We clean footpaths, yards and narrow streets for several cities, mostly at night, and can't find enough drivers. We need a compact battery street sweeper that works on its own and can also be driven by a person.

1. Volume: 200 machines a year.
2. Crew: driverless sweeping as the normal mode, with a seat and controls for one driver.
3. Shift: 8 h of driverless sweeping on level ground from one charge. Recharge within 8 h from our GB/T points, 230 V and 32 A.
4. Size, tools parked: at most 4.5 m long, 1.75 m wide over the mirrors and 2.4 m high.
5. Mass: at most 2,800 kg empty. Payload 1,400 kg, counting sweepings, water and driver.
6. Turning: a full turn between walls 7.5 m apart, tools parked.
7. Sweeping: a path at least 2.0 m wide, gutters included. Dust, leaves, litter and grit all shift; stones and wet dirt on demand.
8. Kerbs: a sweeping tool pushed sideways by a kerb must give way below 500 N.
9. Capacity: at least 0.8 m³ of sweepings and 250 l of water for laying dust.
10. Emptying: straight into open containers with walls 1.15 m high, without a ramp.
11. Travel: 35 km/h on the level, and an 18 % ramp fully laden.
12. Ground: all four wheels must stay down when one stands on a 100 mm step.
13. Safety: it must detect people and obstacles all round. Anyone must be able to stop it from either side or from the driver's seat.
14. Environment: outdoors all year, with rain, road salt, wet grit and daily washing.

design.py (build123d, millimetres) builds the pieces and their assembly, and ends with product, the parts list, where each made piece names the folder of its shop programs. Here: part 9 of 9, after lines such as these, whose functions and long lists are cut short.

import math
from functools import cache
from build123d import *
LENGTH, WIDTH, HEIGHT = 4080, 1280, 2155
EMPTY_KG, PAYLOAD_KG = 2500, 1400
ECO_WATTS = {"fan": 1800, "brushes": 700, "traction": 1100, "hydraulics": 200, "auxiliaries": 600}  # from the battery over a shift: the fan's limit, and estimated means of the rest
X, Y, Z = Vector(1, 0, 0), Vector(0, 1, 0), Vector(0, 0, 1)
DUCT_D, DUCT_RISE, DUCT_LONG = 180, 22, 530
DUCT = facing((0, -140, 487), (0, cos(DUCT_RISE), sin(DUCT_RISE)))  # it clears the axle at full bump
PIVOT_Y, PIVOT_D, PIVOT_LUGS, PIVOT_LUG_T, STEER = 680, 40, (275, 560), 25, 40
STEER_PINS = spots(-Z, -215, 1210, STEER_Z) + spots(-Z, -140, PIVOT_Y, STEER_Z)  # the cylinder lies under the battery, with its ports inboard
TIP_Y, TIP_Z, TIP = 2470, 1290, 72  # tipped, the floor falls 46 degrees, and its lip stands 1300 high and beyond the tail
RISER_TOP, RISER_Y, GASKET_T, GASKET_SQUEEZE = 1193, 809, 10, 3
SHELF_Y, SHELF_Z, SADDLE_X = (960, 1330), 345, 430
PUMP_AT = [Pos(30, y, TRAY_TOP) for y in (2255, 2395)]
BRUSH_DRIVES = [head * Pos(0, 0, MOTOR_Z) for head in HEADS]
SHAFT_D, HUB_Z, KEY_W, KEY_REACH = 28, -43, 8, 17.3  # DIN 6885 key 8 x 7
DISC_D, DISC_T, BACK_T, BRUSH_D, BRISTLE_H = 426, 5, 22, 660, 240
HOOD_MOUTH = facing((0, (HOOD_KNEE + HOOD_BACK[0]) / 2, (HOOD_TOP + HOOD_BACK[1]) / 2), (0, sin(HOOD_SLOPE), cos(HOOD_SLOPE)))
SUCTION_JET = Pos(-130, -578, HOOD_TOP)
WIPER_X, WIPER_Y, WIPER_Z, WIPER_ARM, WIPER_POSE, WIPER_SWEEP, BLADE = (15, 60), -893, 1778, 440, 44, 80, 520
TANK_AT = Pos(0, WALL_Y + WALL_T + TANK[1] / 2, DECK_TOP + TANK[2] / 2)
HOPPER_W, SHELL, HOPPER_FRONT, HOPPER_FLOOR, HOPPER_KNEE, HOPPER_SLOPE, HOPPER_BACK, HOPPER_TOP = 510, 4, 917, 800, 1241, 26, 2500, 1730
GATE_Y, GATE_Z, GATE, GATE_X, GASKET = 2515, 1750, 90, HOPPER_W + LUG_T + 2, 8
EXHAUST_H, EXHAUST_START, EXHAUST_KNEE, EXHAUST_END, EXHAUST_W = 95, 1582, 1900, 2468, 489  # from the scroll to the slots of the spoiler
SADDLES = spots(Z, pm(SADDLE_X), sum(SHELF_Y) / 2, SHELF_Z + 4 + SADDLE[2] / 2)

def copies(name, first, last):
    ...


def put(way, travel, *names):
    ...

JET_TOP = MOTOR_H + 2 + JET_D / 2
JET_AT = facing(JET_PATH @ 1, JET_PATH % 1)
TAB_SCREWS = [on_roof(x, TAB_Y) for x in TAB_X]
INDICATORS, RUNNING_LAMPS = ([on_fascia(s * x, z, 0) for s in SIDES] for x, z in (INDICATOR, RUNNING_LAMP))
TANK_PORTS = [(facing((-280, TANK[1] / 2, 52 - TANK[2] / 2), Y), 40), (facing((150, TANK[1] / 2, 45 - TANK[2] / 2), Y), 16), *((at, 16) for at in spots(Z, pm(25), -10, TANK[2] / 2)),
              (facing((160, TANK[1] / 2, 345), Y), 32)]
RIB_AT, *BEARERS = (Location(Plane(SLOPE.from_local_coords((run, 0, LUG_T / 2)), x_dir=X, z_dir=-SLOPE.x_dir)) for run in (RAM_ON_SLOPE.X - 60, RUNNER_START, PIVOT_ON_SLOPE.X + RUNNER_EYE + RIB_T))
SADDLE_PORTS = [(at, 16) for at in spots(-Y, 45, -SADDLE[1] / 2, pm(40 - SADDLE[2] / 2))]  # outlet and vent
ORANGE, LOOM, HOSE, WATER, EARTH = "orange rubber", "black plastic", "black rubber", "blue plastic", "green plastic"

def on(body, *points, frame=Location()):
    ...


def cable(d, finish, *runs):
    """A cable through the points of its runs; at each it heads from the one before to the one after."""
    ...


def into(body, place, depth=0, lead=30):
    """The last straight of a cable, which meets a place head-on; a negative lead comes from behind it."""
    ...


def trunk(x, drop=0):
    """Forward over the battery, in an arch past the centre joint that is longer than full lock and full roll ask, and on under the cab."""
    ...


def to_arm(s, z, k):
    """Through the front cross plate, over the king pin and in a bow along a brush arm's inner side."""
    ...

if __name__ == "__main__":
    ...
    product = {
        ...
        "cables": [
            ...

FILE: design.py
            # water, coolant and the suction hoses
            cable(14, WATER, into("front", TANK_AT * TANK_PORTS[1][0], -16, 14)[::-1], on("front", (170, 490, 900)), on("yoke", (310, 540, 620), (335, 620, 330)), on("rear", (345, 780, 380), (420, 860, 410)), into("rear", SADDLES[0] * SADDLE_PORTS[0][0], -16, 40)),
            cable(14, WATER, into("rear", SADDLES[1] * SADDLE_PORTS[0][0], -16, 40)[::-1], on("rear", (-380, 900, 330), (-250, 950, 275), (0, 1200, 290), (20, 1740, 440), (0, 2150, 350), (60, 2380, 440), (350, 2400, 355)), on("rear", (400, 2330, 560), (375, 2295, 700), (315, 2280, 752), (120, 2255, 760)), into("rear", PUMP_AT[0] * Pos(25, 0, 180), lead=40)),
            cable(14, WATER, on("rear", (SADDLE_X + 45, 941, 389), (400, 900, 320), (250, 950, 275), (0, 1200, 290))),
            cable(8, WATER, into("front", TANK_AT * TANK_PORTS[2][0], -16, 12)[::-1], on("front", (8, 330, 1966), (5, 395, 1966), (5, 425, 1920), (5, 426, 1850), (20, 426, 1040), (30, 432, 975), (70, 475, 915), (260, 475, 780), (340, 465, 560))),  # vent
            cable(32, WATER, on("front", (160, 428, 1805), (160, 428, 1850), (183, 428, 1910), (238, 428, 1933), (293, 428, 1910), (315, 428, 1850), (315, 428, 1100), (300, 432, 975), (300, 470, 900), (345, 470, 700))),  # overflow: 0.02 bar at 30 l/min
            cable(8, WATER, into("front", TANK_AT * TANK_PORTS[3][0], -16, 12)[::-1], on("front", (-8, 330, 1966), (-5, 395, 1966), (-5, 425, 1920), (-5, 426, 1850), (-20, 426, 1040), (-40, 432, 975), (-170, 490, 900)), on("yoke", (-290, 580, 620), (-345, 680, 500)), on("rear", (-360, 850, 690)), into("rear", SADDLES[1] * SADDLE_PORTS[1][0], -16, 40)),
            cable(8, WATER, on("rear", (-360, 850, 690), (-310, 890, 630), (-200, 890, 600), (200, 890, 600), (310, 890, 625), (420, 900, 680)), into("rear", SADDLES[0] * SADDLE_PORTS[1][0], -16, 40)),
            cable(10, WATER, into("rear", PUMP_AT[0] * Pos(-25, 0, 180), lead=40)[::-1], on("rear", (20, 2190, 770), (140, 2100, 785), (140, 1700, 785)), trunk(140), on("front", (125, 0, 740), (130, -260, 640))),
            *[cable(8, WATER, on("front", (130, -260, 640)), to_arm(s, 590, 3), on(f"{side} pitch", (-s * 15, 100, JET_TOP + 4), (0, 70, JET_TOP), (0, 50, JET_TOP), frame=BRUSH_DRIVES[k])) for k, (side, s) in enumerate((("left", 1), ("right", -1)))],
            cable(8, WATER, on("front", (130, -260, 640), (150, -380, 520), (140, -470, 505)), on("nozzle upper link", (60, -550, 475), (-90, -640, 465), (-150, -605, 430)), into("nozzle", SUCTION_JET, -24, 40)),
            cable(16, HOSE, into("rear", PUMP_AT[1] * Pos(25, 0, 180), lead=50)[::-1], on("rear", (150, 2420, 800), (190, 2410, 850), (190, 2360, 850))),
            cable(16, HOSE, on("rear", (200, 2328, 1100), (200, 2200, 1060), (200, 2070, 955), (200, 2010, 940))),
            cable(16, HOSE, on("rear", (-30, 2010, 900), (-60, 2060, 950), (-150, 2200, 958), (-262, 2300, 962), (-278, 2355, 925), (-275, 2385, 835), (-200, 2430, 815), (-60, 2440, 790)), into("rear", PUMP_AT[1] * Pos(-25, 0, 180), lead=50)),
            cable(DUCT_D + 6, HOSE, into("nozzle", HOOD_MOUTH, -25, 35)[::-1], on("front", (0, 0, -10), (0, 0, 35), frame=DUCT)),
            cable(DUCT_D + 6, HOSE, on("front", (0, 0, DUCT_LONG - 35), (0, 0, DUCT_LONG + 10), frame=DUCT), on("yoke", (0, 600, 850)), on("rear", (0, PIVOT_Y, RISER_TOP - 90), (0, PIVOT_Y, RISER_TOP - 30))),
        ],
        # Screws in tapped holes and rivet nuts go in with threadlocker; earth studs seat on bare metal.
        "order": [
            {"group": "front frame", "steps": [
                {"put": ["Joint plate-1"]},
                put(X, 30, "Front side plate-1"),
                put(-X, 30, "Front side plate-2"),
                put(-Y, 105, *copies("Cross flange", 1, 2)),
                put(-Y, 15, "Front cross plate-1"),
                put(-Z, 150, *copies("Spring hanger", 1, 4)),
                put(-Z, 60, *copies("Bump pad", 1, 2)),
                put(Y, 60, "Trunnion housing-1"),
                put(Y, 30, *copies("Joint gusset", 1, 2)),
                put(Y, 40, "Roll bulkhead-1"),
                put(Y, 55, *copies("Roll stop", 1, 2)),
                put(-Y, 125, *copies("King lug", 1, 4)),
                put(-Y, 30, *copies("Nose plate", 1, 2)),
                put(X, 235, "Swing anchor-1"),
                put(-X, 235, "Swing anchor-2"),
                put(Z, 145, "Nose deck-1"),
                put(Z, 15, *copies("Mount pad", 1, 2)),
                put(Z, 250, *copies("Duct bar", 1, 2)),
                put(-Z, 300, "Duct-1"),
                put(X, 220, "Mudguard-1"),
                put(-X, 220, "Mudguard-2"),
            ]},
            {"put": ["@front frame"]},
            put(Z, 135, "Tool valves-1"),
            {"put": [*copies("Keeper screw", 1, 4)], "path": [[0, 0, -25], [0, 110, 0]]},
            put(Y, 45, "Trunnion bush-1"),
            put(-Y, 42, "Trunnion bush-2"),
            put(Y, 10, "Thrust washer-1"),
            {"group": "yoke", "steps": [
                {"put": ["Yoke plate-1"]},
                put(Y, 115, "Steering arm-1"),
                put(Y, 140, *copies("Yoke ear", 1, 4)),
                put(-Y, 30, "Trunnion-1"),
                put(Y, 65, *copies("Trunnion bolt", 1, 4)),
            ]},
            put(Y, 200, "@yoke"),
            put(-Y, 10, "Thrust washer-2"),
            put(-Y, 15, "Trunnion cap-1"),
            put(-Y, 45, *copies("Trunnion cap bolt", 1, 3)),
            {"group": "rear frame", "steps": [
                {"put": ["Front bulkhead-1"]},
                put(X, 15, "Rear side plate-1"),
                put(-X, 30, "Second bulkhead-1"),
                put(-X, 15, "Rear side plate-2"),
                put(Y, 1465, "Battery tray-1"),
                put(-Z, 105, "Spring bearer-1"),
                put(-Z, 105, "Ram bearer-1"),
                put(-Z, 150, *copies("Spring hanger", 5, 8)),
                put(Y, 15, "Bumper plate-1"),
                put(X, 40, "Ram lug-1"),
                put(-X, 40, "Ram lug-2"),
                put(Y, 100, "Tower tube-1"),
                put(X, 60, "Tip boss-1"),
                put(-X, 60, "Tip boss-2"),
                put(-Y, 30, *copies("Pivot lug", 1, 2)),
                put(-Z, 80, "Steering anchor-1"),
                put(-Y, 65, "Lock lug-1"),
                put(-Y, 30, "Riser stand-1"),
                put(-Z, 65, "Spigot-1"),
                put(X, 220, "Mudguard-3"),
                put(-X, 220, "Mudguard-4"),
                put(X, 235, "Tank shelf-1"),
                put(-X, 235, "Tank shelf-2"),
                put(X, 235, *copies("Outrigger", 1, 4)),
                put(-X, 235, *copies("Outrigger", 5, 8)),
                put(Z, 30, *copies("Rest pad", 1, 2)),
                put(Z, 30, *copies("Tail post", 1, 2)),
                put(Y, 40, *copies("Corner panel", 1, 2)),
                put(-Y, 15, "Striker-1"),
                put(Z, 30, *copies("Pivot bush", 1, 2)),
                put(X, 20, "Tip bush-1", "Tip bush-3"),
                put(-X, 20, "Tip bush-2", "Tip bush-4"),
                put(X, 20, *copies("Rivet nut 6", 1, 2), "Rivet nut 6-5", "Rivet nut 6-7", "Rivet nut 6-9", "Rivet nut 6-11"),
                put(-X, 20, *copies("Rivet nut 6", 3, 4), "Rivet nut 6-6", "Rivet nut 6-8", "Rivet nut 6-10", "Rivet nut 6-12"),
                put(Y, 20, *copies("Rivet nut 6", 13, 20)),
                put(Z, 20, *copies("Rivet nut 8", 1, 4)),
                put(Z, 30, "Hopper switch-1"),
                put(-Z, 30, "Panel nut-1"),
                put(Z, 15, "Inlet gasket-1"),
                put((STEER_PINS[1].position - STEER_PINS[0].position).normalized(), 420, "Steering barrel-1", "Steering rod-1"),
                {"put": ["Ram pin-1"], "path": [[0, 0, 60], [120, 0, 0], [0, 0, -300]]},
                put(-Z, 10, "Circlip 25-1"),
            ]},
            put(Y, 200, "@rear frame"),
            put(-Z, 75, "Pivot pin-1"),
            put(Z, 75, "Pivot pin-2"),
            put(-Z, 35, *copies("Keeper screw", 5, 6)),
            put(Z, 35, *copies("Keeper screw", 7, 8)),
            put(Z, 10, "Sensor magnet-1"),
            {"group": "angle sensor", "steps": [
                {"put": ["Sensor bridge-1"]},
                put(-Z, 25, "Angle sensor-1"),
                put(Z, 20, *copies("Angle sensor screw", 1, 2)),
            ]},
            put(Z, 70, "@angle sensor"),
            put(Z, 35, *copies("Sensor bridge screw", 1, 2)),
            put(Z, 120, "Steering lock-1"),
            put(Z, 45, *copies("Lock bolt", 1, 2)),
            put(Z, 60, "Ram pin-2"),
            put(-Z, 10, "Circlip 25-2"),
            {"group": "front axle", "steps": [
                {"put": ["Drive axle-1", "Traction stator-1", "Traction rotor-1", "Layshaft-1", "Differential-1", "Half shaft-1", *copies("Front bearing cone", 1, 4), *copies("Front hub nut", 1, 2), *copies("Front caliper", 1, 2), "Front hub-1", *copies("Front bearing cup", 1, 2), "Front hub seal-1", "Front hub-2", *copies("Front bearing cup", 3, 4), "Front hub seal-2"]},
                put(Z, 70, *copies("Leaf spring", 1, 2)),
                put(X, 70, *copies("Spring sleeve", 1, 2)),
                put(-X, 70, *copies("Spring sleeve", 3, 4)),
                put(Z, 15, *copies("Spring plate", 1, 2)),
                put(Z, 75, *copies("Saddle bolt", 1, 8)),
                put(Z, 20, *copies("Bump stop", 1, 2)),
            ]},
            put(-Z, 330, "@front axle"),
            put(X, 125, *copies("Spring bolt", 1, 2)),
            put(-X, 125, *copies("Spring bolt", 3, 4)),
            {"put": [*copies("Spring nut", 1, 2)], "path": [[-28.5, 0, 0], [0, 0, -400]]},
            {"put": [*copies("Spring nut", 3, 4)], "path": [[32, 0, 0], [0, 0, -400]]},
            put(-Z, 100, *copies("Damper tube", 1, 2), *copies("Damper rod", 1, 2)),
            put(X, 75, "Saddle bolt-9"),
            put(-X, 75, "Saddle bolt-10"),
            put(X, 85, "Damper bolt-1"),
            put(-X, 85, "Damper bolt-2"),
            put(X, 20, "Damper nut-1"),
            put(-X, 20, "Damper nut-2"),
            {"group": "rear axle", "steps": [
                {"put": ["Idle axle-1", *copies("Rear bearing cone", 1, 4), *copies("Rear hub nut", 1, 2), *copies("Rear caliper", 1, 2), "Rear hub-1", *copies("Rear bearing cup", 1, 2), "Rear hub seal-1", "Hub cap-1", "Rear hub-2", *copies("Rear bearing cup", 3, 4), "Rear hub seal-2", "Hub cap-2"]},
                put(Z, 70, *copies("Leaf spring", 3, 4)),
                put(X, 70, *copies("Spring sleeve", 5, 6)),
                put(-X, 70, *copies("Spring sleeve", 7, 8)),
                put(Z, 15, *copies("Spring plate", 3, 4)),
                put(Z, 75, *copies("Saddle bolt", 11, 18)),
                put(Z, 20, *copies("Bump stop", 3, 4)),
            ]},
            put(-Z, 330, "@rear axle"),
            put(X, 125, *copies("Spring bolt", 5, 6)),
            put(-X, 125, *copies("Spring bolt", 7, 8)),
            put(X, 34, *copies("Spring nut", 5, 6)),
            put(-X, 34, *copies("Spring nut", 7, 8)),
            put(-Z, 100, *copies("Damper tube", 3, 4), *copies("Damper rod", 3, 4)),
            put(X, 75, "Saddle bolt-19"),
            put(-X, 75, "Saddle bolt-20"),
            put(X, 85, "Damper bolt-3"),
            put(-X, 85, "Damper bolt-4"),
            put(X, 20, "Damper nut-3"),
            put(-X, 20, "Damper nut-4"),
            put(Y, 10, *copies("Mud flap", 1, 2)),
            put(Y, 10, *copies("Flap strip", 1, 2)),
            put(Y, 35, *copies("Strip screw", 1, 4)),
            {"group": "front left wheel", "steps": [
                {"put": ["Front rim-1"]},
                put(X, 220, "Tyre-1"),
            ]},
            put(X, 220, "@front left wheel"),
            put(X, 25, *copies("Wheel nut", 1, 5)),
            {"group": "rear left wheel", "steps": [
                {"put": ["Rear rim-1"]},
                put(X, 220, "Tyre-2"),
            ]},

            put(X, 220, "@rear left wheel"),
            put(X, 25, *copies("Wheel nut", 6, 10)),
            {"group": "front right wheel", "steps": [
                {"put": ["Front rim-2"]},
                put(-X, 220, "Tyre-3"),
            ]},
            put(-X, 220, "@front right wheel"),
            put(-X, 25, *copies("Wheel nut", 11, 15)),
            {"group": "rear right wheel", "steps": [
                {"put": ["Rear rim-2"]},
                put(-X, 220, "Tyre-4"),
            ]},
            put(-X, 220, "@rear right wheel"),
            put(-X, 25, *copies("Wheel nut", 16, 20)),
            put(X, 600, "Hopper prop-1"),
            {"put": [*copies("Prop screw", 1, 2)], "path": [[0, -65, 0], [600, 0, 0]]},
            put(Y, 30, *copies("Earth terminal", 1, 2)),
            put(Y, 30, *copies("Earth screw", 1, 2)),
            put(-Y, 30, "Earth terminal-3"),
            put(X, 30, "Earth terminal-4"),
            put(-Y, 30, "Earth screw-3"),
            put(X, 30, "Earth screw-4"),
            {"group": "nozzle upper link", "steps": [
                {"put": ["Link sleeve-1"]},
                put(X, 15, "Link plate-1"),
                put(-X, 15, "Link plate-2"),
                put(X, 15, *copies("Arm bush", 1, 2)),
                put(-X, 15, *copies("Arm bush", 3, 4)),
            ]},
            put(-Z, 200, "@nozzle upper link"),
            put(-Z, 120, "Nozzle barrel-1", "Nozzle rod-1"),
            {"group": "nozzle lower link", "steps": [
                {"put": ["Link sleeve-2"]},
                put(X, 15, "Link plate-3"),
                put(-X, 15, "Link plate-4"),
                put(X, 15, *copies("Arm bush", 5, 6)),
                put(-X, 15, *copies("Arm bush", 7, 8)),
            ]},
            put(-Z, 120, "@nozzle lower link"),
            {"group": "nozzle", "steps": [
                {"put": ["Nozzle hood-1"]},
                put(X, 15, "Nozzle side-1"),
                put(-X, 15, "Nozzle side-2"),
                put(Z, 145, *copies("Nozzle cheek", 1, 2)),
                put((0.0, 0.5736, 0.8192), 65, "Spigot-2"),
                put(Z, 150, "Flap anchor-1"),
                put(Y, 20, *copies("Rivet nut 6", 21, 24)),
                put(Z, 20, "Suction jet-1"),
                put(-Z, 20, "Jet nut-1"),
                put(Y, 10, "Nozzle skirt-1"),
                put(Y, 10, "Skirt strip-1"),
                put(Y, 35, *copies("Strip screw", 5, 8)),
                {"group": "flap", "steps": [
                    {"put": ["Flap pipe-1"]},
                    put(-Z, 110, "Flap plate-1"),
                    put((0.0, -0.5708, 0.8211), 75, "Flap lever-1"),
                ]},
                put(-Y, 70, "@flap"),
                put(X, 55, "Flap pivot-1"),
                put(-X, 55, "Flap pivot-2"),
                put(Z, 45, "Flap barrel-1", "Flap rod-1"),
                put(-X, 35, "Flap pin-1"),
                put(-X, 35, "Flap pin-2"),
                put(X, 10, "Circlip 12-1"),
                put(X, 10, "Circlip 12-2"),
                put(X, 55, "Castor sleeve-1", "Castor wheel-1"),
                put(-X, 55, "Castor sleeve-2", "Castor wheel-2"),
                put(X, 75, "Saddle bolt-21"),
                put(-X, 75, "Saddle bolt-22"),
            ]},
            put(-Z, 330, "@nozzle"),
            put(-X, 100, *copies("Link pin", 1, 2)),
            put(-X, 100, *copies("Link pin", 3, 4)),
            put(X, 10, *copies("Circlip 20", 1, 2)),
            put(X, 10, *copies("Circlip 20", 3, 4)),
            {"put": ["Swing barrel-1", "Swing rod-1"], "path": [[47, 0, 0], [0, 0, -60], [300, 0, 0]]},
            {"group": "left arm", "steps": [
                {"put": ["King lever-1"]},
                put(Z, 30, *copies("King cheek", 1, 2)),
                put(Z, 15, "King plate-1"),
                put(-Z, 15, "Arm bush-9"),
                put(Z, 15, "Arm bush-10"),
                {"group": "left upper link", "steps": [
                    {"put": ["Link sleeve-3"]},
                    put((0.9986, -0.0523, 0.0), 15, "Link plate-5"),
                    put((-0.9986, 0.0523, 0.0), 15, "Link plate-6"),
                    put((0.9986, -0.0523, 0.0), 15, *copies("Arm bush", 11, 12)),
                    put((-0.9986, 0.0523, 0.0), 15, *copies("Arm bush", 13, 14)),
                ]},
                put((-0.0523, -0.9986, 0.0), 70, "@left upper link"),
                put((-0.0523, -0.9986, 0.0), 90, "Lift barrel-1", "Lift rod-1"),
                {"group": "left lower link", "steps": [
                    {"put": ["Link sleeve-4"]},
                    put((0.9986, -0.0523, 0.0), 15, "Link plate-7"),
                    put((-0.9986, 0.0523, 0.0), 15, "Link plate-8"),
                    put((0.9986, -0.0523, 0.0), 15, *copies("Arm bush", 15, 16)),
                    put((-0.9986, 0.0523, 0.0), 15, *copies("Arm bush", 17, 18)),
                ]},
                put((-0.0523, -0.9986, 0.0), 200, "@left lower link"),
                {"group": "left knuckle", "steps": [
                    {"put": ["Knuckle plate-1"]},
                    put((0.0523, 0.9986, 0.0), 70, *copies("Knuckle cheek", 1, 2)),
                ]},
                put((-0.0523, -0.9986, 0.0), 70, "@left knuckle"),
                put((-0.9986, 0.0523, 0.0), 100, *copies("Link pin", 5, 6)),
                put((-0.9986, 0.0523, 0.0), 100, *copies("Link pin", 7, 8)),
                put((0.9986, -0.0523, 0.0), 10, *copies("Circlip 20", 5, 6)),
                put((0.9986, -0.0523, 0.0), 10, *copies("Circlip 20", 7, 8)),
                {"group": "left fork", "steps": [
                    {"put": ["Head fork-1"]},
                    put((-0.0523, -0.9986, 0.0), 30, *copies("Fork cheek", 1, 2)),
                ]},
                put((-0.0523, -0.9986, 0.0), 30, "@left fork"),
                put((-0.0523, -0.9986, 0.0), 30, *copies("Tilt bolt", 1, 3)),
                {"group": "left head", "steps": [
                    {"put": ["Brush motor-1", "Brush shaft-1"]},
                    {"group": "left cradle", "steps": [
                        {"put": ["Motor cradle-1"]},
                        put((0.0842, -0.0568, 0.9948), 30, *copies("Cradle cheek", 1, 2)),
                    ]},
                    put((-0.0842, 0.0568, -0.9948), 130, "@left cradle"),
                    put((-0.0842, 0.0568, -0.9948), 35, *copies("Motor screw", 1, 4)),
                    put((-0.0842, 0.0568, -0.9948), 35, "Hub-1"),
                    put((-0.0842, 0.0568, -0.9948), 10, "End washer-1"),
                    put((-0.0842, 0.0568, -0.9948), 35, "End bolt-1"),
                    put((-0.0842, 0.0568, -0.9948), 20, "Brush plate-1"),
                    put((-0.0842, 0.0568, -0.9948), 25, *copies("Hub bolt", 1, 4)),
                    put((-0.0842, 0.0568, -0.9948), 25, "Brush back-1", "Bristles-1"),
                    put((0.0842, -0.0568, 0.9948), 20, *copies("Brush nut", 1, 4)),
                    {"group": "left motor cover", "steps": [
                        {"put": ["Motor cover-1"]},
                        put((0.0842, -0.0568, 0.9948), 80, "Jet pipe-1"),
                        put((BRUSH_DRIVES[0] * JET_AT).z_axis.direction, 15, "Water jet-1"),
                    ]},
                    put((0.0842, -0.0568, 0.9948), 125, "@left motor cover"),
                    put((0.0842, -0.0568, 0.9948), 20, *copies("Cover screw", 1, 2)),
                ]},
                put((-0.0523, -0.9986, 0.0), 520, "@left head"),
                put((0.9948, -0.0521, -0.0872), 30, *copies("Tilt bolt", 4, 5)),
                put((-0.9948, 0.0521, 0.0872), 30, *copies("Tilt bolt", 6, 7)),
            ]},
            put(X, 700, "@left arm"),
            put(-Z, 40, "King pin-1"),
            put(Z, 40, "King pin-2"),
            put(Z, 10, "Circlip 20-9"),
            put(-Z, 10, "Circlip 20-10"),
            put(Z, 40, "King pin-3"),
            {"put": ["King pin-4"], "path": [[0, 0, 45], [0, -200, 0]]},
            put(-Z, 10, "Circlip 20-11"),
            put(-Z, 10, "Circlip 20-12"),
            {"put": ["Swing barrel-2", "Swing rod-2"], "path": [[-47, 0, 0], [0, 0, -60], [-300, 0, 0]]},
            {"group": "right arm", "steps": [
                {"put": ["King lever-2"]},
                put(Z, 30, *copies("King cheek", 3, 4)),
                put(Z, 15, "King plate-2"),
                put(-Z, 15, "Arm bush-19"),
                put(Z, 15, "Arm bush-20"),
                {"group": "right upper link", "steps": [
                    {"put": ["Link sleeve-5"]},
                    put((0.9986, 0.0523, 0.0), 15, "Link plate-9"),
                    put((-0.9986, -0.0523, 0.0), 15, "Link plate-10"),
                    put((0.9986, 0.0523, 0.0), 15, *copies("Arm bush", 21, 22)),
                    put((-0.9986, -0.0523, 0.0), 15, *copies("Arm bush", 23, 24)),
                ]},
                put((0.0523, -0.9986, 0.0), 70, "@right upper link"),
                put((0.0523, -0.9986, 0.0), 90, "Lift barrel-2", "Lift rod-2"),
                {"group": "right lower link", "steps": [
                    {"put": ["Link sleeve-6"]},
                    put((0.9986, 0.0523, 0.0), 15, "Link plate-11"),
                    put((-0.9986, -0.0523, 0.0), 15, "Link plate-12"),
                    put((0.9986, 0.0523, 0.0), 15, *copies("Arm bush", 25, 26)),
                    put((-0.9986, -0.0523, 0.0), 15, *copies("Arm bush", 27, 28)),
                ]},
                put((0.0523, -0.9986, 0.0), 200, "@right lower link"),
                {"group": "right knuckle", "steps": [
                    {"put": ["Knuckle plate-2"]},
                    put((-0.0523, 0.9986, 0.0), 70, *copies("Knuckle cheek", 3, 4)),
                ]},
                put((0.0523, -0.9986, 0.0), 70, "@right knuckle"),
                put((-0.9986, -0.0523, 0.0), 100, *copies("Link pin", 9, 10)),
                put((-0.9986, -0.0523, 0.0), 100, *copies("Link pin", 11, 12)),
                put((0.9986, 0.0523, 0.0), 10, *copies("Circlip 20", 13, 14)),
                put((0.9986, 0.0523, 0.0), 10, *copies("Circlip 20", 15, 16)),
                {"group": "right fork", "steps": [
                    {"put": ["Head fork-2"]},
                    put((0.0523, -0.9986, 0.0), 30, *copies("Fork cheek", 3, 4)),
                ]},
                put((0.0523, -0.9986, 0.0), 30, "@right fork"),
                put((0.0523, -0.9986, 0.0), 30, *copies("Tilt bolt", 8, 10)),
                {"group": "right head", "steps": [
                    {"put": ["Brush motor-2", "Brush shaft-2"]},
                    {"group": "right cradle", "steps": [
                        {"put": ["Motor cradle-2"]},
                        put((-0.0842, -0.0568, 0.9948), 30, *copies("Cradle cheek", 3, 4)),
                    ]},
                    put((0.0842, 0.0568, -0.9948), 130, "@right cradle"),
                    put((0.0842, 0.0568, -0.9948), 35, *copies("Motor screw", 5, 8)),
                    put((0.0842, 0.0568, -0.9948), 35, "Hub-2"),
                    put((0.0842, 0.0568, -0.9948), 10, "End washer-2"),
                    put((0.0842, 0.0568, -0.9948), 35, "End bolt-2"),
                    put((0.0842, 0.0568, -0.9948), 20, "Brush plate-2"),
                    put((0.0842, 0.0568, -0.9948), 25, *copies("Hub bolt", 5, 8)),
                    put((0.0842, 0.0568, -0.9948), 25, "Brush back-2", "Bristles-2"),
                    put((-0.0842, -0.0568, 0.9948), 20, *copies("Brush nut", 5, 8)),
                    {"group": "right motor cover", "steps": [
                        {"put": ["Motor cover-2"]},
                        put((-0.0842, -0.0568, 0.9948), 80, "Jet pipe-2"),
                        put((BRUSH_DRIVES[1] * JET_AT).z_axis.direction, 15, "Water jet-2"),
                    ]},
                    put((-0.0842, -0.0568, 0.9948), 125, "@right motor cover"),
                    put((-0.0842, -0.0568, 0.9948), 20, *copies("Cover screw", 3, 4)),
                ]},
                put((0.0523, -0.9986, 0.0), 520, "@right head"),
                put((0.9948, 0.0521, 0.0872), 30, *copies("Tilt bolt", 11, 12)),
                put((-0.9948, -0.0521, -0.0872), 30, *copies("Tilt bolt", 13, 14)),
            ]},
            put(-X, 700, "@right arm"),
            put(-Z, 40, "King pin-5"),
            put(Z, 40, "King pin-6"),
            put(Z, 10, "Circlip 20-17"),
            put(-Z, 10, "Circlip 20-18"),
            put(-Z, 40, "King pin-7"),
            {"put": ["King pin-8"], "path": [[0, 0, -45], [0, -200, 0]]},
            put(Z, 10, "Circlip 20-19"),
            put(Z, 10, "Circlip 20-20"),
            {"group": "cab", "steps": [
                {"put": ["Floor pan-1"]},
                put(-Z, 110, "Seat well-1"),
                put(-Z, 110, "Well back-1"),
                put(-Z, 65, "Floor beam-1"),
                put(-Z, 145, *copies("Cab leg", 1, 4)),
                put(-Z, 15, *copies("Cab foot", 1, 2)),
                put(X, 55, "Front pillar-1"),
                put(-X, 55, "Front pillar-2"),
                put(X, 55, "Hinge pillar-1"),
                put(-X, 55, "Hinge pillar-2"),
                put(X, 55, "Rear pillar-1"),
                put(-X, 55, "Rear pillar-2"),
                put(-Y, 10, "Front wall-1"),
                put(-Y, 170, *copies("Fascia bracket", 1, 2)),
                put(-Y, 75, "Rear wall-1"),
                put(-Y, 40, *copies("Strap lug", 1, 2)),
                put(Z, 215, *copies("Roof rail", 1, 2)),
                put(-X, 40, "Strut lug-1"),
                put(X, 40, "Strut lug-2"),
                put(Y, 20, *copies("Striker nut", 1, 4)),
                put(Z, 45, "Header-1"),
                put(Z, 160, *copies("Roof tab", 1, 4)),
                put(TAB_SCREWS[0].z_axis.direction, 20, *copies("Roof nut", 1, 4)),
                put(Z, 90, *copies("Roof bow", 1, 4)),
                put(Z, 175, "Lidar post-1"),
                put(Z, 10, "Lidar plate-1"),
                put(X, 20, *copies("Rivet nut 6", 25, 27), *copies("Rivet nut 6", 31, 32), *copies("Rivet nut 6", 35, 36), *copies("Rivet nut 6", 39, 42)),
                put(-X, 20, *copies("Rivet nut 6", 28, 30), *copies("Rivet nut 6", 33, 34), *copies("Rivet nut 6", 37, 38), *copies("Rivet nut 6", 43, 46)),
                put(-Y, 20, *copies("Rivet nut 6", 47, 54)),
                put(Z, 20, *copies("Rivet nut 6", 55, 56)),
                put(Z, 20, *copies("Rivet nut 8", 5, 10), *copies("Heel nut", 1, 4)),
                put((0.0, -0.2167, 0.9762), 20, *copies("Rivet nut 8", 11, 12)),
                put((0.0, -0.1026, 0.9947), 20, *copies("Rivet nut 8", 13, 14)),
                put((0.0, -0.0359, 0.9994), 20, *copies("Rivet nut 8", 15, 16)),
                put((0.0, 0.0141, 0.9999), 20, *copies("Rivet nut 8", 17, 18)),
                put(Z, 15, *copies("Floor grommet", 1, 3)),
                put(Y, 15, *copies("Wall grommet", 1, 3)),
                put(-Y, 15, *copies("Wall grommet", 4, 5)),
                put((0.0, 0.9762, 0.2167), 15, *copies("Bow grommet", 1, 2)),
                put((0.0, 0.9947, 0.1026), 15, *copies("Bow grommet", 3, 4)),
                put((0.0, 0.9994, 0.0359), 15, *copies("Bow grommet", 5, 6)),
                put((0.0, 0.9999, -0.0141), 15, "Bow grommet-7"),
                put(X, 30, "Earth terminal-5"),
                put(X, 30, "Earth screw-5"),
                put(-Z, 90, *copies("Rubber mount", 1, 4)),
                {"put": [*copies("Mount nut", 1, 2)], "path": [[0, 0, 300], [0, 150, 0], [800, 0, 0]]},
                {"put": ["Mount nut-3"], "path": [[0, 0, 25], [0, 100, 0]]},
                {"put": ["Mount nut-4"], "path": [[0, 0, 25], [0, 100, 0]]},
                {"group": "tank", "steps": [
                    {"put": ["Water tank-1"]},
                    put(Y, 30, "Filler cap-1"),
                    put(Y, 30, "Tank outlet-1", "Tank overflow-1"),
                ]},
                {"put": [*copies("Tank pad", 1, 2)], "path": [[-20, 0, 0], [0, 400, 0]]},
                {"put": [*copies("Tank pad", 3, 4)], "path": [[20, 0, 0], [0, 400, 0]]},
                put(Y, 330, "@tank"),
                put(Z, 100, *copies("Tank outlet", 2, 3)),
                put(Y, 350, *copies("Tank strap", 1, 2)),
                put(Z, 30, *copies("Bracket screw", 1, 2)),
                put(Z, 25, *copies("Radar screw", 1, 2)),
                put(X, 480, "Air conditioner-1"),
                put(X, 320, "Computer-1"),
                {"put": ["Seat-1"], "path": [[0, -30, 110], [-600, 0, 0]]},
                put(-Z, 25, *copies("Unit screw", 1, 12)),
                put(Z, 20, *copies("Board spacer", 1, 6)),
                put(Z, 30, "Stop board-1"),
                put(Z, 15, *copies("Board screw", 1, 6)),
                put(Z, 55, "Board cover-1"),
                put(Z, 25, *copies("Long cover screw", 1, 2)),
                {"group": "column", "steps": [
                    {"put": ["Column stand-1"]},
                    put(Y, 120, *copies("Stand rib", 1, 2)),
                    put(-Y, 30, *copies("Column post", 1, 2)),
                    put(Y, 295, "Steering column-1", "Steering wheel-1"),
                    put(-Y, 25, *copies("Unit screw", 13, 14)),
                    put(-Y, 125, "Column shroud-1"),
                    put(-Y, 20, *copies("Cover screw", 5, 6)),
                ]},
                {"put": ["@column"], "path": [[0, 0, 15], [-600, 0, 0]]},
                {"group": "console", "steps": [
                    {"put": ["Console stand-1"]},
                    put(Y, 120, *copies("Stand rib", 3, 4)),
                    put(-Y, 30, *copies("Console post", 1, 2)),
                    put(-Y, 15, "Bow grommet-8"),
                    put(Y, 40, "Display-1"),
                    put(-Y, 20, *copies("Cover screw", 7, 8)),
                    put(Y, 125, "Joystick-1"),
                    put(Y, 80, "Key switch-1"),
                    put(Y, 80, "Stop switch-1", "Stop button-1"),
                    put(-Y, 45, *copies("Panel nut", 2, 4)),
                    put(-Y, 155, "Console shell-1"),
                    put(-Y, 20, *copies("Cover screw", 9, 10)),
                ]},
                {"put": ["@console"], "path": [[0, 0, 15], [600, 0, 0]]},
                {"put": [*copies("Bracket screw", 3, 4)], "path": [[0, 0, 30], [0, 90, 0], [-700, 0, 0]]},
                {"put": [*copies("Heel screw", 1, 2)], "path": [[0, 0, 30], [0, 40, 0], [-700, 0, 0]]},
                {"put": [*copies("Bracket screw", 5, 6), *copies("Heel screw", 3, 4)], "path": [[0, 0, 460], [700, 0, 0]]},
                put(Z, 700, *copies("Pedal", 1, 2)),
                put(-Z, 25, *copies("Unit screw", 15, 18)),
                put(-Y, 120, "Wiper motor-1", *copies("Wiper spindle", 1, 2)),
                put(Y, 60, *copies("Wiper screw", 1, 2)),
                {"group": "sensor carrier", "steps": [
                    {"put": ["Sensor carrier-1"]},
                    put(Z, 60, "Notch liner-1"),
                    put(-Y, 90, "Corner lidar-1"),
                    put(-Z, 20, "Long cover screw-3"),
                    put(-Y, 60, *copies("Camera", 1, 2)),
                    put(Y, 28, *copies("Panel nut", 5, 6)),
                ]},
                put(Z, 200, "@sensor carrier"),
                put(-Z, 65, *copies("Carrier screw", 1, 2)),
                put(Z, 20, *copies("Cover nut", 1, 2)),
                {"group": "roof", "steps": [
                    {"put": ["Roof cap-1"]},
                    put((0.1233, -0.991, 0.0523), 35, "Work lamp-1", "Work lamp lens-1"),
                    put((-0.1233, -0.991, 0.0523), 35, "Work lamp-2", "Work lamp lens-2"),
                    put((-0.1233, 0.991, -0.0523), 25, "Panel nut-7"),
                    put((0.1233, 0.991, -0.0523), 25, "Panel nut-8"),
                    put((0.0319, -0.9981, 0.0523), 20, "Rivet nut 6-57"),
                    put((-0.0319, -0.9981, 0.0523), 20, "Rivet nut 6-58"),
                ]},
                {"put": ["@roof"], "path": [[0, -30, 0], [0, 0, 400]]},
                put((0.0, -0.2167, 0.9762), 30, *copies("Roof screw", 1, 2)),
                put((0.0, -0.1026, 0.9947), 30, *copies("Roof screw", 3, 4)),
                put((0.0, -0.0359, 0.9994), 30, *copies("Roof screw", 5, 6)),
                put(TAB_SCREWS[0].z_axis.direction, 30, *copies("Roof screw", 7, 10)),
                put(Z, 60, "Top lidar-1"),
                {"put": [*copies("Lidar screw", 1, 2)], "path": [[0, 0, -25], [0, 80, 0], [0, 0, -500], [700, 0, 0]]},
                put(Y, 260, "Cab back-1"),
                put(X, 80, "Stop switch-2", "Stop button-2"),
                {"put": ["Panel nut-9"], "path": [[-38, 0, 0], [0, 0, -900]]},
                put(-X, 80, "Stop switch-3", "Stop button-3"),
                {"put": ["Panel nut-10"], "path": [[38, 0, 0], [0, 0, -900]]},
                put(X, 5, "Pillar cover-1"),
                put(-X, 5, "Pillar cover-2"),
                put(X, 25, *copies("Long cover screw", 4, 5)),
                put(-X, 25, *copies("Long cover screw", 6, 7)),
                put(X, 30, *copies("Panel screw", 1, 2)),
                put(-X, 30, *copies("Panel screw", 3, 4)),
                put(Z, 110, "Rear cap-1"),
                put((0.0, 0.0141, 0.9999), 125, "Beacon base-1", "Beacon dome-1"),
                put((0.0, 0.0141, 0.9999), 45, "Satellite antenna-1"),
                put(Y, 15, *copies("Door seal", 1, 2)),
                put(X, 15, "Sill seal-1"),
                put(-X, 15, "Sill seal-2"),
                {"group": "left mirror", "steps": [
                    {"put": ["Mirror bracket-1"]},
                    put(-Y, 30, "Mirror socket-1"),
                    put(Z, 120, "Mirror arm-1"),
                    put(-Z, 50, "Left mirror-1"),
                    put(-Y, 55, "Side camera-1"),
                    put(Y, 20, "Cover screw-11"),
                ]},
                put(X, 40, "@left mirror"),
                {"group": "left door", "steps": [
                    {"put": ["Door hoop-1"]},
                    put(X, 30, "Door brace-1"),
                    put(-X, 40, "Strut lug-3"),
                    put(X, 20, *copies("Rivet nut 6", 59, 62)),
                    put(-X, 20, *copies("Door nut", 1, 2)),
                    put(X, 10, "Door glass-1"),
                    put(X, 20, "Left door skin-1"),
                    put(X, 105, "Latch housing-1", "Latch handle-1"),
                    put(-X, 65, "Panel nut-11"),
                    put(-X, 60, "Door lock-1", "Door bolt-1", "Inside handle-1"),
                    put(-X, 30, "Spindle screw-1", *copies("Door screw", 1, 2)),
                    put(X, 25, "Window frame-1", "Window pane-1"),
                ]},
                put(X, 100, "@left door"),
                {"put": ["Door striker-1"], "path": [[0, 0, 16.5], [-45, 0, 0], [0, -300, 0]]},
                {"put": [*copies("Striker screw", 1, 2)], "path": [[0, 24, 0], [-45, 0, 0], [0, 0, 150], [0, -300, 0]]},
                put(X, 35, *copies("Fixed leaf", 1, 2), *copies("Moving leaf", 1, 2)),
                put(X, 35, *copies("Hinge screw", 1, 4)),
                put(X, 35, *copies("Hinge screw", 5, 8)),
                {"put": ["Strut tube-1", "Strut rod-1"], "path": [[-150, 0, -280], [0, -900, 0]]},
                {"put": ["Strut spacer-1"], "path": [[-150, 0, 0], [0, 0, -280], [0, -900, 0]]},
                {"put": ["Strut spacer-2"], "path": [[-150, 0, 0], [0, 0, -280], [0, -1000, 0]]},
                {"put": ["Strut screw-1"], "path": [[0, 0, -30], [-150, 0, -250], [0, -900, 0]]},
                {"put": ["Strut screw-2"], "path": [[0, 0, -30], [-150, 0, -250], [0, -1000, 0]]},
                {"group": "right mirror", "steps": [
                    {"put": ["Mirror bracket-2"]},
                    put(-Y, 30, "Mirror socket-2"),
                    put(Z, 120, "Mirror arm-2"),
                    put(-Z, 50, "Right mirror-1"),
                    put(-Y, 55, "Side camera-2"),
                    put(Y, 20, "Cover screw-12"),
                ]},
                put(-X, 40, "@right mirror"),
                {"group": "right door", "steps": [
                    {"put": ["Door hoop-2"]},
                    put(X, 30, "Door brace-2"),
                    put(X, 40, "Strut lug-4"),
                    put(-X, 20, *copies("Rivet nut 6", 63, 66)),
                    put(X, 20, *copies("Door nut", 3, 4)),
                    put(-X, 10, "Door glass-2"),
                    put(-X, 20, "Right door skin-1"),
                    put(-X, 105, "Latch housing-2", "Latch handle-2"),
                    put(X, 65, "Panel nut-12"),
                    put(X, 60, "Door lock-2", "Door bolt-2", "Inside handle-2"),
                    put(X, 30, "Spindle screw-2", *copies("Door screw", 3, 4)),
                    put(-X, 25, "Window frame-2", "Window pane-2"),
                ]},
                put(-X, 100, "@right door"),
                {"put": ["Door striker-2"], "path": [[0, 0, 16.5], [45, 0, 0], [0, -300, 0]]},
                {"put": [*copies("Striker screw", 3, 4)], "path": [[0, 24, 0], [45, 0, 0], [0, 0, 150], [0, -300, 0]]},
                put(-X, 35, *copies("Fixed leaf", 3, 4), *copies("Moving leaf", 3, 4)),
                put(-X, 35, *copies("Hinge screw", 9, 12)),
                put(-X, 35, *copies("Hinge screw", 13, 16)),
                {"put": ["Strut tube-2", "Strut rod-2"], "path": [[150, 0, -280], [0, -900, 0]]},
                {"put": ["Strut spacer-3"], "path": [[150, 0, 0], [0, 0, -280], [0, -900, 0]]},
                {"put": ["Strut spacer-4"], "path": [[150, 0, 0], [0, 0, -280], [0, -1000, 0]]},
                {"put": ["Strut screw-3"], "path": [[0, 0, -30], [150, 0, -250], [0, -900, 0]]},
                {"put": ["Strut screw-4"], "path": [[0, 0, -30], [150, 0, -250], [0, -1000, 0]]},
                put(X, 30, *copies("Panel screw", 5, 7)),
                put(-X, 30, *copies("Panel screw", 8, 10)),
                {"put": ["Windscreen-1", "Screen surround-1"], "path": [[0, -6, 0], [0, 0, -20], [0, -200, 0]]},
                {"group": "fascia", "steps": [
                    {"put": ["Fascia-1"]},
                    put((0.0974, -0.9952, 0.0), 50, "Headlamp-1", "Headlamp ring-1"),
                    put((-0.0974, -0.9952, 0.0), 50, "Headlamp-2", "Headlamp ring-2"),
                    put((-0.0974, 0.9952, 0.0), 30, "Panel nut-13"),
                    put((0.0974, 0.9952, 0.0), 30, "Panel nut-14"),
                    *[put(at.z_axis.direction, 25, name) for at, name in zip(INDICATORS + RUNNING_LAMPS, copies("Front indicator", 1, 2) + copies("Running lamp", 1, 2))],
                    *[put(-at.z_axis.direction, 20, name) for at, name in zip(INDICATORS + RUNNING_LAMPS, copies("Lamp nut", 1, 4))],
                    put(-Y, 25, "Radar-1"),
                    put(Y, 25, *copies("Radar screw", 3, 4)),
                    put(-Y, 20, "Radar surround-1"),
                ]},
                {"put": ["@fascia"], "path": [[0, -55, -33], [0, -200, 0]]},
                put(-Y, 30, *copies("Panel screw", 11, 14)),
                put(X, 160, "Left ear-1"),
                put(-X, 160, "Right ear-1"),
                put(-Y, 150, *copies("Long cover screw", 8, 11)),
                put(-Y, 110, *copies("Corner lidar", 2, 3)),
                put((0.0, 0.0175, -0.9998), 85, *copies("Cover screw", 13, 14)),
                put(-Y, 50, "Wiper blade-1", "Wiper rubber-1"),
                put(-Y, 10, "Wiper arm-1"),
                put(-Y, 10, "Wiper arm-2"),
                put(-Y, 20, "Spindle screw-3"),
                put(-Y, 20, "Spindle screw-4"),
                put(-Y, 20, *copies("Spindle screw", 5, 6)),
                put(-Y, 35, "Wiper cover-1"),
                put((0.0319, -0.9981, 0.0523), 45, "Wiper cover screw-1"),
                put((-0.0319, -0.9981, 0.0523), 45, "Wiper cover screw-2"),
            ]},
            put(Z, 1200, "@cab"),
            put(-Z, 22, *copies("Mount nut", 5, 6)),
            {"put": ["Mount nut-7"], "path": [[0, 0, -150], [-50, 0, 0], [0, -700, 0]]},
            {"put": ["Mount nut-8"], "path": [[0, 0, -150], [50, 0, 0], [0, -700, 0]]},
            put(Z, 900, "Battery-1"),
            put(-Z, 40, *copies("Battery bolt", 1, 8)),
            {"put": ["Hydraulic pack-1"], "path": [[0, 0, 300], [0, -300, 0], [0, 0, 700]]},
            put(Z, 600, "Water pump-1"),
            put(Z, 400, "Coolant pump-1"),
            put(-Z, 25, *copies("Pump screw", 1, 4)),
            {"group": "equipment deck", "steps": [
                {"put": ["Equipment deck-1"]},
                put(X, 20, *copies("Rivet nut 8", 19, 20)),
                put(-X, 20, *copies("Rivet nut 8", 21, 22)),
                put(Z, 165, "Power box-1"),
                put(Z, 115, "Charger-1"),
                put(Z, 135, "Valve block-1"),
                put(Z, 335, "Radiator-1"),
                put(-Z, 25, *copies("Unit screw", 19, 32)),
            ]},
            put(Z, 600, "@equipment deck"),
            put(X, 40, *copies("Deck screw", 1, 2)),
            put(-X, 40, *copies("Deck screw", 3, 4)),
            {"put": ["Auxiliary battery-1"], "path": [[0, 0, 80], [0, 400, 0]]},
            put(-Z, 35, *copies("Keeper screw", 9, 16)),
            put(Z, 55, *copies("Hopper buffer", 1, 2)),
            {"group": "left saddle tank", "steps": [
                {"put": ["Saddle tank-1"]},
                put(-Y, 30, *copies("Tank outlet", 4, 5)),
                put(Z, 390, "Saddle strap-1"),
            ]},
            put(Z, 500, "@left saddle tank"),
            put(Z, 30, *copies("Bracket screw", 7, 8)),
            {"group": "right saddle tank", "steps": [
                {"put": ["Saddle tank-2"]},
                put(-Y, 30, *copies("Tank outlet", 6, 7)),
                put(Z, 390, "Saddle strap-2"),
            ]},
            put(Z, 500, "@right saddle tank"),
            put(Z, 30, *copies("Bracket screw", 9, 10)),
            put(Y, 25, "Radar-2"),
            put(-Y, 35, *copies("Keeper screw", 17, 18)),
            put(Y, 75, "Charging inlet-1"),
            put(Y, 20, *copies("Cover screw", 15, 16)),
            put(Y, 30, *copies("Sonar", 1, 2)),
            put(Y, 50, *copies("Tail lamp", 1, 4)),
            put(Y, 50, *copies("Reversing lamp", 1, 2)),
            put(Y, 50, *copies("Indicator", 1, 2)),
            put(-Y, 30, *copies("Panel nut", 15, 24)),
            put(Y, 60, *copies("Tail pod", 1, 2)),
            put(Y, 95, *copies("Cover screw", 17, 20)),
            put(Y, 90, *copies("Corner lidar", 4, 5)),
            put((0.0, -0.0175, -0.9998), 95, *copies("Cover screw", 21, 22)),
            {"group": "service door", "steps": [
                {"put": ["Service door-1"]},
                put(Y, 105, "Latch housing-3", "Latch handle-3"),
                put(-Y, 65, "Panel nut-25"),
                put(Y, 35, *copies("Fixed leaf", 5, 6), *copies("Moving leaf", 5, 6)),
                put(Y, 25, *copies("Long cover screw", 12, 15)),
                put(-Y, 12, *copies("Cover nut", 3, 6)),
            ]},
            put(Y, 80, "@service door"),
            put(Y, 30, *copies("Panel screw", 15, 18)),
            {"put": ["Latch tongue-1"], "path": [[0, -12, 0], [0, 0, 600]]},
            {"put": ["Spindle screw-7"], "path": [[0, -12, 0], [0, 0, 600]]},
            put((0.0, -0.4898, 0.8718), 100, "Tip barrel-1", "Tip rod-1"),
            put((0.0, -0.4898, 0.8718), 100, "Tip barrel-2", "Tip rod-2"),
            {"group": "hopper", "steps": [
                {"put": ["Hopper belly-1"]},
                put(X, 10, "Hopper side-1"),
                put(-X, 10, "Hopper side-2"),
                put(-Y, 360, "Nose floor-1"),
                put(-Y, 360, "Hopper nose-1"),
                put(Z, 550, "Inlet pipe-1"),
                put(Z, 140, "Deflector-1"),
                put(Z, 120, *copies("Screen rail", 1, 2)),
                put(Z, 10, "Hopper top-1"),
                put(-Z, 550, *copies("Runner", 1, 2)),
                put(RIB_AT.y_axis.direction * -1, 100, "Hopper rib-1", *copies("Rib end", 1, 2), *copies("Hopper bearer", 1, 2)),
                put(-Z, 15, *copies("Hopper foot", 1, 2)),
                put(X, 20, "Gate lug-1"),
                put(-X, 20, "Gate lug-2"),
                put(X, 20, *copies("Anchor boss", 1, 2)),
                put(-X, 20, *copies("Anchor boss", 3, 4)),
                put(X, 50, "Cover stay-1", "Cover stay-3", "Cover stay-5", "Cover stay-7", "Cover stay-9", "Cover stay-11", "Cover stay-13", "Cover stay-15"),
                put(-X, 50, "Cover stay-2", "Cover stay-4", "Cover stay-6", "Cover stay-8", "Cover stay-10", "Cover stay-12", "Cover stay-14", "Cover stay-16"),
                put(Z, 45, *copies("Top stay", 1, 6)),
                put(Z, 25, "Fan inlet-1"),
                put(Z, 140, "Fan scroll-1"),
                put(Z, 140, *copies("Fan post", 1, 4)),
                put(Z, 140, "Left exhaust wall-1", "Right exhaust wall-1", *copies("Exhaust post", 1, 4)),
                put(X, 20, "Rivet nut 6-67", "Rivet nut 6-69", "Rivet nut 6-71", "Rivet nut 6-73", "Rivet nut 6-75", "Rivet nut 6-77", "Rivet nut 6-79", "Rivet nut 6-81"),
                put(-X, 20, "Rivet nut 6-68", "Rivet nut 6-70", "Rivet nut 6-72", "Rivet nut 6-74", "Rivet nut 6-76", "Rivet nut 6-78", "Rivet nut 6-80", "Rivet nut 6-82"),
                put((0.9986, 0.0, 0.0523), 20, "Rivet nut 6-83", "Rivet nut 6-85", "Rivet nut 6-87"),
                put((-0.9986, 0.0, 0.0523), 20, "Rivet nut 6-84", "Rivet nut 6-86", "Rivet nut 6-88"),
                put(X, 30, "Earth terminal-6"),
                put(X, 30, "Earth screw-6"),
                {"group": "fan", "steps": [
                    {"put": ["Fan motor-1", "Fan shaft-1"]},
                    put(-Z, 50, "Fan lid-1"),
                    put(-Z, 25, *copies("Unit screw", 33, 36)),
                    put(-Z, 35, "Hub-3"),
                    put(-Z, 10, "End washer-3"),
                    put(-Z, 35, "End bolt-3"),
                    {"group": "impeller", "steps": [
                        {"put": ["Impeller disc-1"]},
                        put(-Z, 85, *copies("Impeller blade", 1, 10)),
                        put(-Z, 5, "Impeller ring-1"),
                    ]},
                    put(-Z, 30, "@impeller"),
                    put(-Z, 25, *copies("Hub bolt", 9, 12)),
                ]},
                put(Z, 150, "@fan"),
                put(Z, 25, *copies("Unit screw", 37, 40)),
                put(Y, 80, "Spoiler-1"),
                put(Z, 25, *copies("Long cover screw", 16, 18)),
                {"put": [*copies("Cover nut", 7, 9)], "path": [[0, 0, -14], [0, 200, 0]]},
                put(Z, 150, "Exhaust lid-1"),
                put(Z, 20, *copies("Exhaust screw", 1, 4)),
                {"group": "left gate cylinder", "steps": [
                    {"put": ["Gate anchor-1"]},
                    put(Y, 60, "Swing barrel-3", "Swing rod-3"),
                    put(X, 40, "King pin-11"),
                    put(-X, 10, "Circlip 20-23"),
                ]},
                put(X, 60, "@left gate cylinder"),
                put(X, 30, *copies("Anchor bolt", 1, 2)),
                {"group": "right gate cylinder", "steps": [
                    {"put": ["Gate anchor-2"]},
                    put(Y, 60, "Swing barrel-4", "Swing rod-4"),
                    put(-X, 40, "King pin-12"),
                    put(X, 10, "Circlip 20-24"),
                ]},
                put(-X, 60, "@right gate cylinder"),
                put(-X, 30, *copies("Anchor bolt", 3, 4)),
                {"group": "screen", "steps": [
                    {"put": ["Debris screen-1"]},
                    put(Y, 20, *copies("Screen pull", 1, 2)),
                ]},
                put(Y, 1650, "@screen"),
                {"group": "gate", "steps": [
                    {"put": ["Gate-1"]},
                    put(X, 15, "Gate arm-1"),
                    put(-X, 15, "Gate arm-2"),
                    put(X, 15, "Arm bush-29"),
                    put(-X, 15, "Arm bush-30"),
                    put(-Y, 15, "Gate seal-1"),
                ]},
                put(Y, 120, "@gate"),
                put(-X, 40, "King pin-9"),
                put(X, 40, "King pin-10"),
                put(X, 40, "King pin-13"),
                put(-X, 40, "King pin-14"),
                put(X, 10, "Circlip 20-21"),
                put(-X, 10, "Circlip 20-22"),
                put(-X, 6, "Circlip 20-25"),
                put(X, 6, "Circlip 20-26"),
            ]},
            put(Z, 700, "@hopper"),
            {"put": ["Ram pin-3"], "path": [[-80, 0, 0], [0, 0, -300]]},
            put(X, 60, "Ram pin-4"),
            put(X, 8, "Circlip 25-3"),
            put(-X, 8, "Circlip 25-4"),
            {"put": ["Ram pin-5"], "path": [[80, 0, 0], [0, 0, -300]]},
            put(-X, 60, "Ram pin-6"),
            put(-X, 8, "Circlip 25-5"),
            put(X, 8, "Circlip 25-6"),
            put(-X, 85, "Tip pin-1"),
            put(X, 85, "Tip pin-2"),
            put(X, 10, "Circlip 25-7"),
            put(-X, 10, "Circlip 25-8"),
            put(Z, 1300, "Nose cover-1"),
            put(X, 10, "Side cover-1"),
            put(-X, 10, "Side cover-2"),
            put(Z, 285, "Top cover-1"),
            put(X, 25, "Long cover screw-19", "Long cover screw-21", "Long cover screw-23", "Long cover screw-25", "Long cover screw-27", "Long cover screw-29", "Long cover screw-31", "Long cover screw-33"),
            put(-X, 25, "Long cover screw-20", "Long cover screw-22", "Long cover screw-24", "Long cover screw-26", "Long cover screw-28", "Long cover screw-30", "Long cover screw-32", "Long cover screw-34"),
            put((0.9986, 0.0, 0.0523), 30, "Panel screw-19", "Panel screw-21", "Panel screw-23"),
            put((-0.9986, 0.0, 0.0523), 30, "Panel screw-20", "Panel screw-22", "Panel screw-24"),
            {"group": "left sill", "steps": [
                {"put": ["Left sill-1"]},
                put(X, 30, "Sonar-3"),
                put(-X, 30, "Panel nut-26"),
            ]},
            put(X, 200, "@left sill"),
            {"group": "right sill", "steps": [
                {"put": ["Right sill-1"]},
                put(-X, 30, "Sonar-4"),
                put(X, 30, "Panel nut-27"),
            ]},
            put(-X, 200, "@right sill"),
            put(X, 10, "Quarter panel-1"),
            put(-X, 10, "Quarter panel-2"),
            put(X, 25, *copies("Long cover screw", 35, 36), "Long cover screw-39", "Long cover screw-41", "Long cover screw-43", "Long cover screw-45"),
            put(-X, 25, *copies("Long cover screw", 37, 38), "Long cover screw-40", "Long cover screw-42", "Long cover screw-44", "Long cover screw-46"),
        ],
        "tools": [{"on": f"Bristles-{k + 1}", "at": (at * Pos(0, 0, HUB_Z - BRISTLE_H)).position, "payload_kg": 2} for k, at in enumerate(BRUSH_DRIVES)] + [{"on": "Hopper belly-1", "at": [0, 1500, 1250], "payload_kg": PAYLOAD_KG - 400}],
        "carries": [{"on": ["Seat-1"], "newtons": 1000}, {"on": ["Hopper belly-1"], "newtons": 10 * (PAYLOAD_KG - 400)}],  # the rest of the payload is water and driver
        "spec": {"size": [LENGTH, None, HEIGHT], "grams": 1000 * EMPTY_KG,  # WIDTH is the body's, without mirrors and brushes
                 "volts": 400, "watts": sum(ECO_WATTS.values()), "run_hours": 8,  # driverless in eco; about 4 hours in boost throughout
                 "flows": [{"of": "air", "bar": 0.04, "in": [0, PIVOT_Y, RISER_TOP - 30], "out": [0, EXHAUST_END - 40, HOPPER_TOP + EXHAUST_H / 2], "bore": 8}]},  # from the suction hose through the screen's slots and the fan to the spoiler
        "show": [
            {"move": {"left swing": 38, "right swing": 38, "left lift": 24, "right lift": 24, "nozzle lift": -19}, "seconds": 1},
            {"move": {"roll": 1200, "left brush": -720, "right brush": 720, "fan": 1440, "flap": 50, "wiper": WIPER_SWEEP}, "seconds": 2, "steady": True},
            {"move": {"left lift": 0, "right lift": 0, "nozzle lift": 0, "flap": 0, "wiper": 0, "articulation": 25}, "seconds": 1},
            {"move": {"left swing": 0, "right swing": 0, "articulation": 0, "gate": GATE}, "seconds": 0.8},
            {"move": {"tip": TIP}, "seconds": 1.5},
        ],
    }
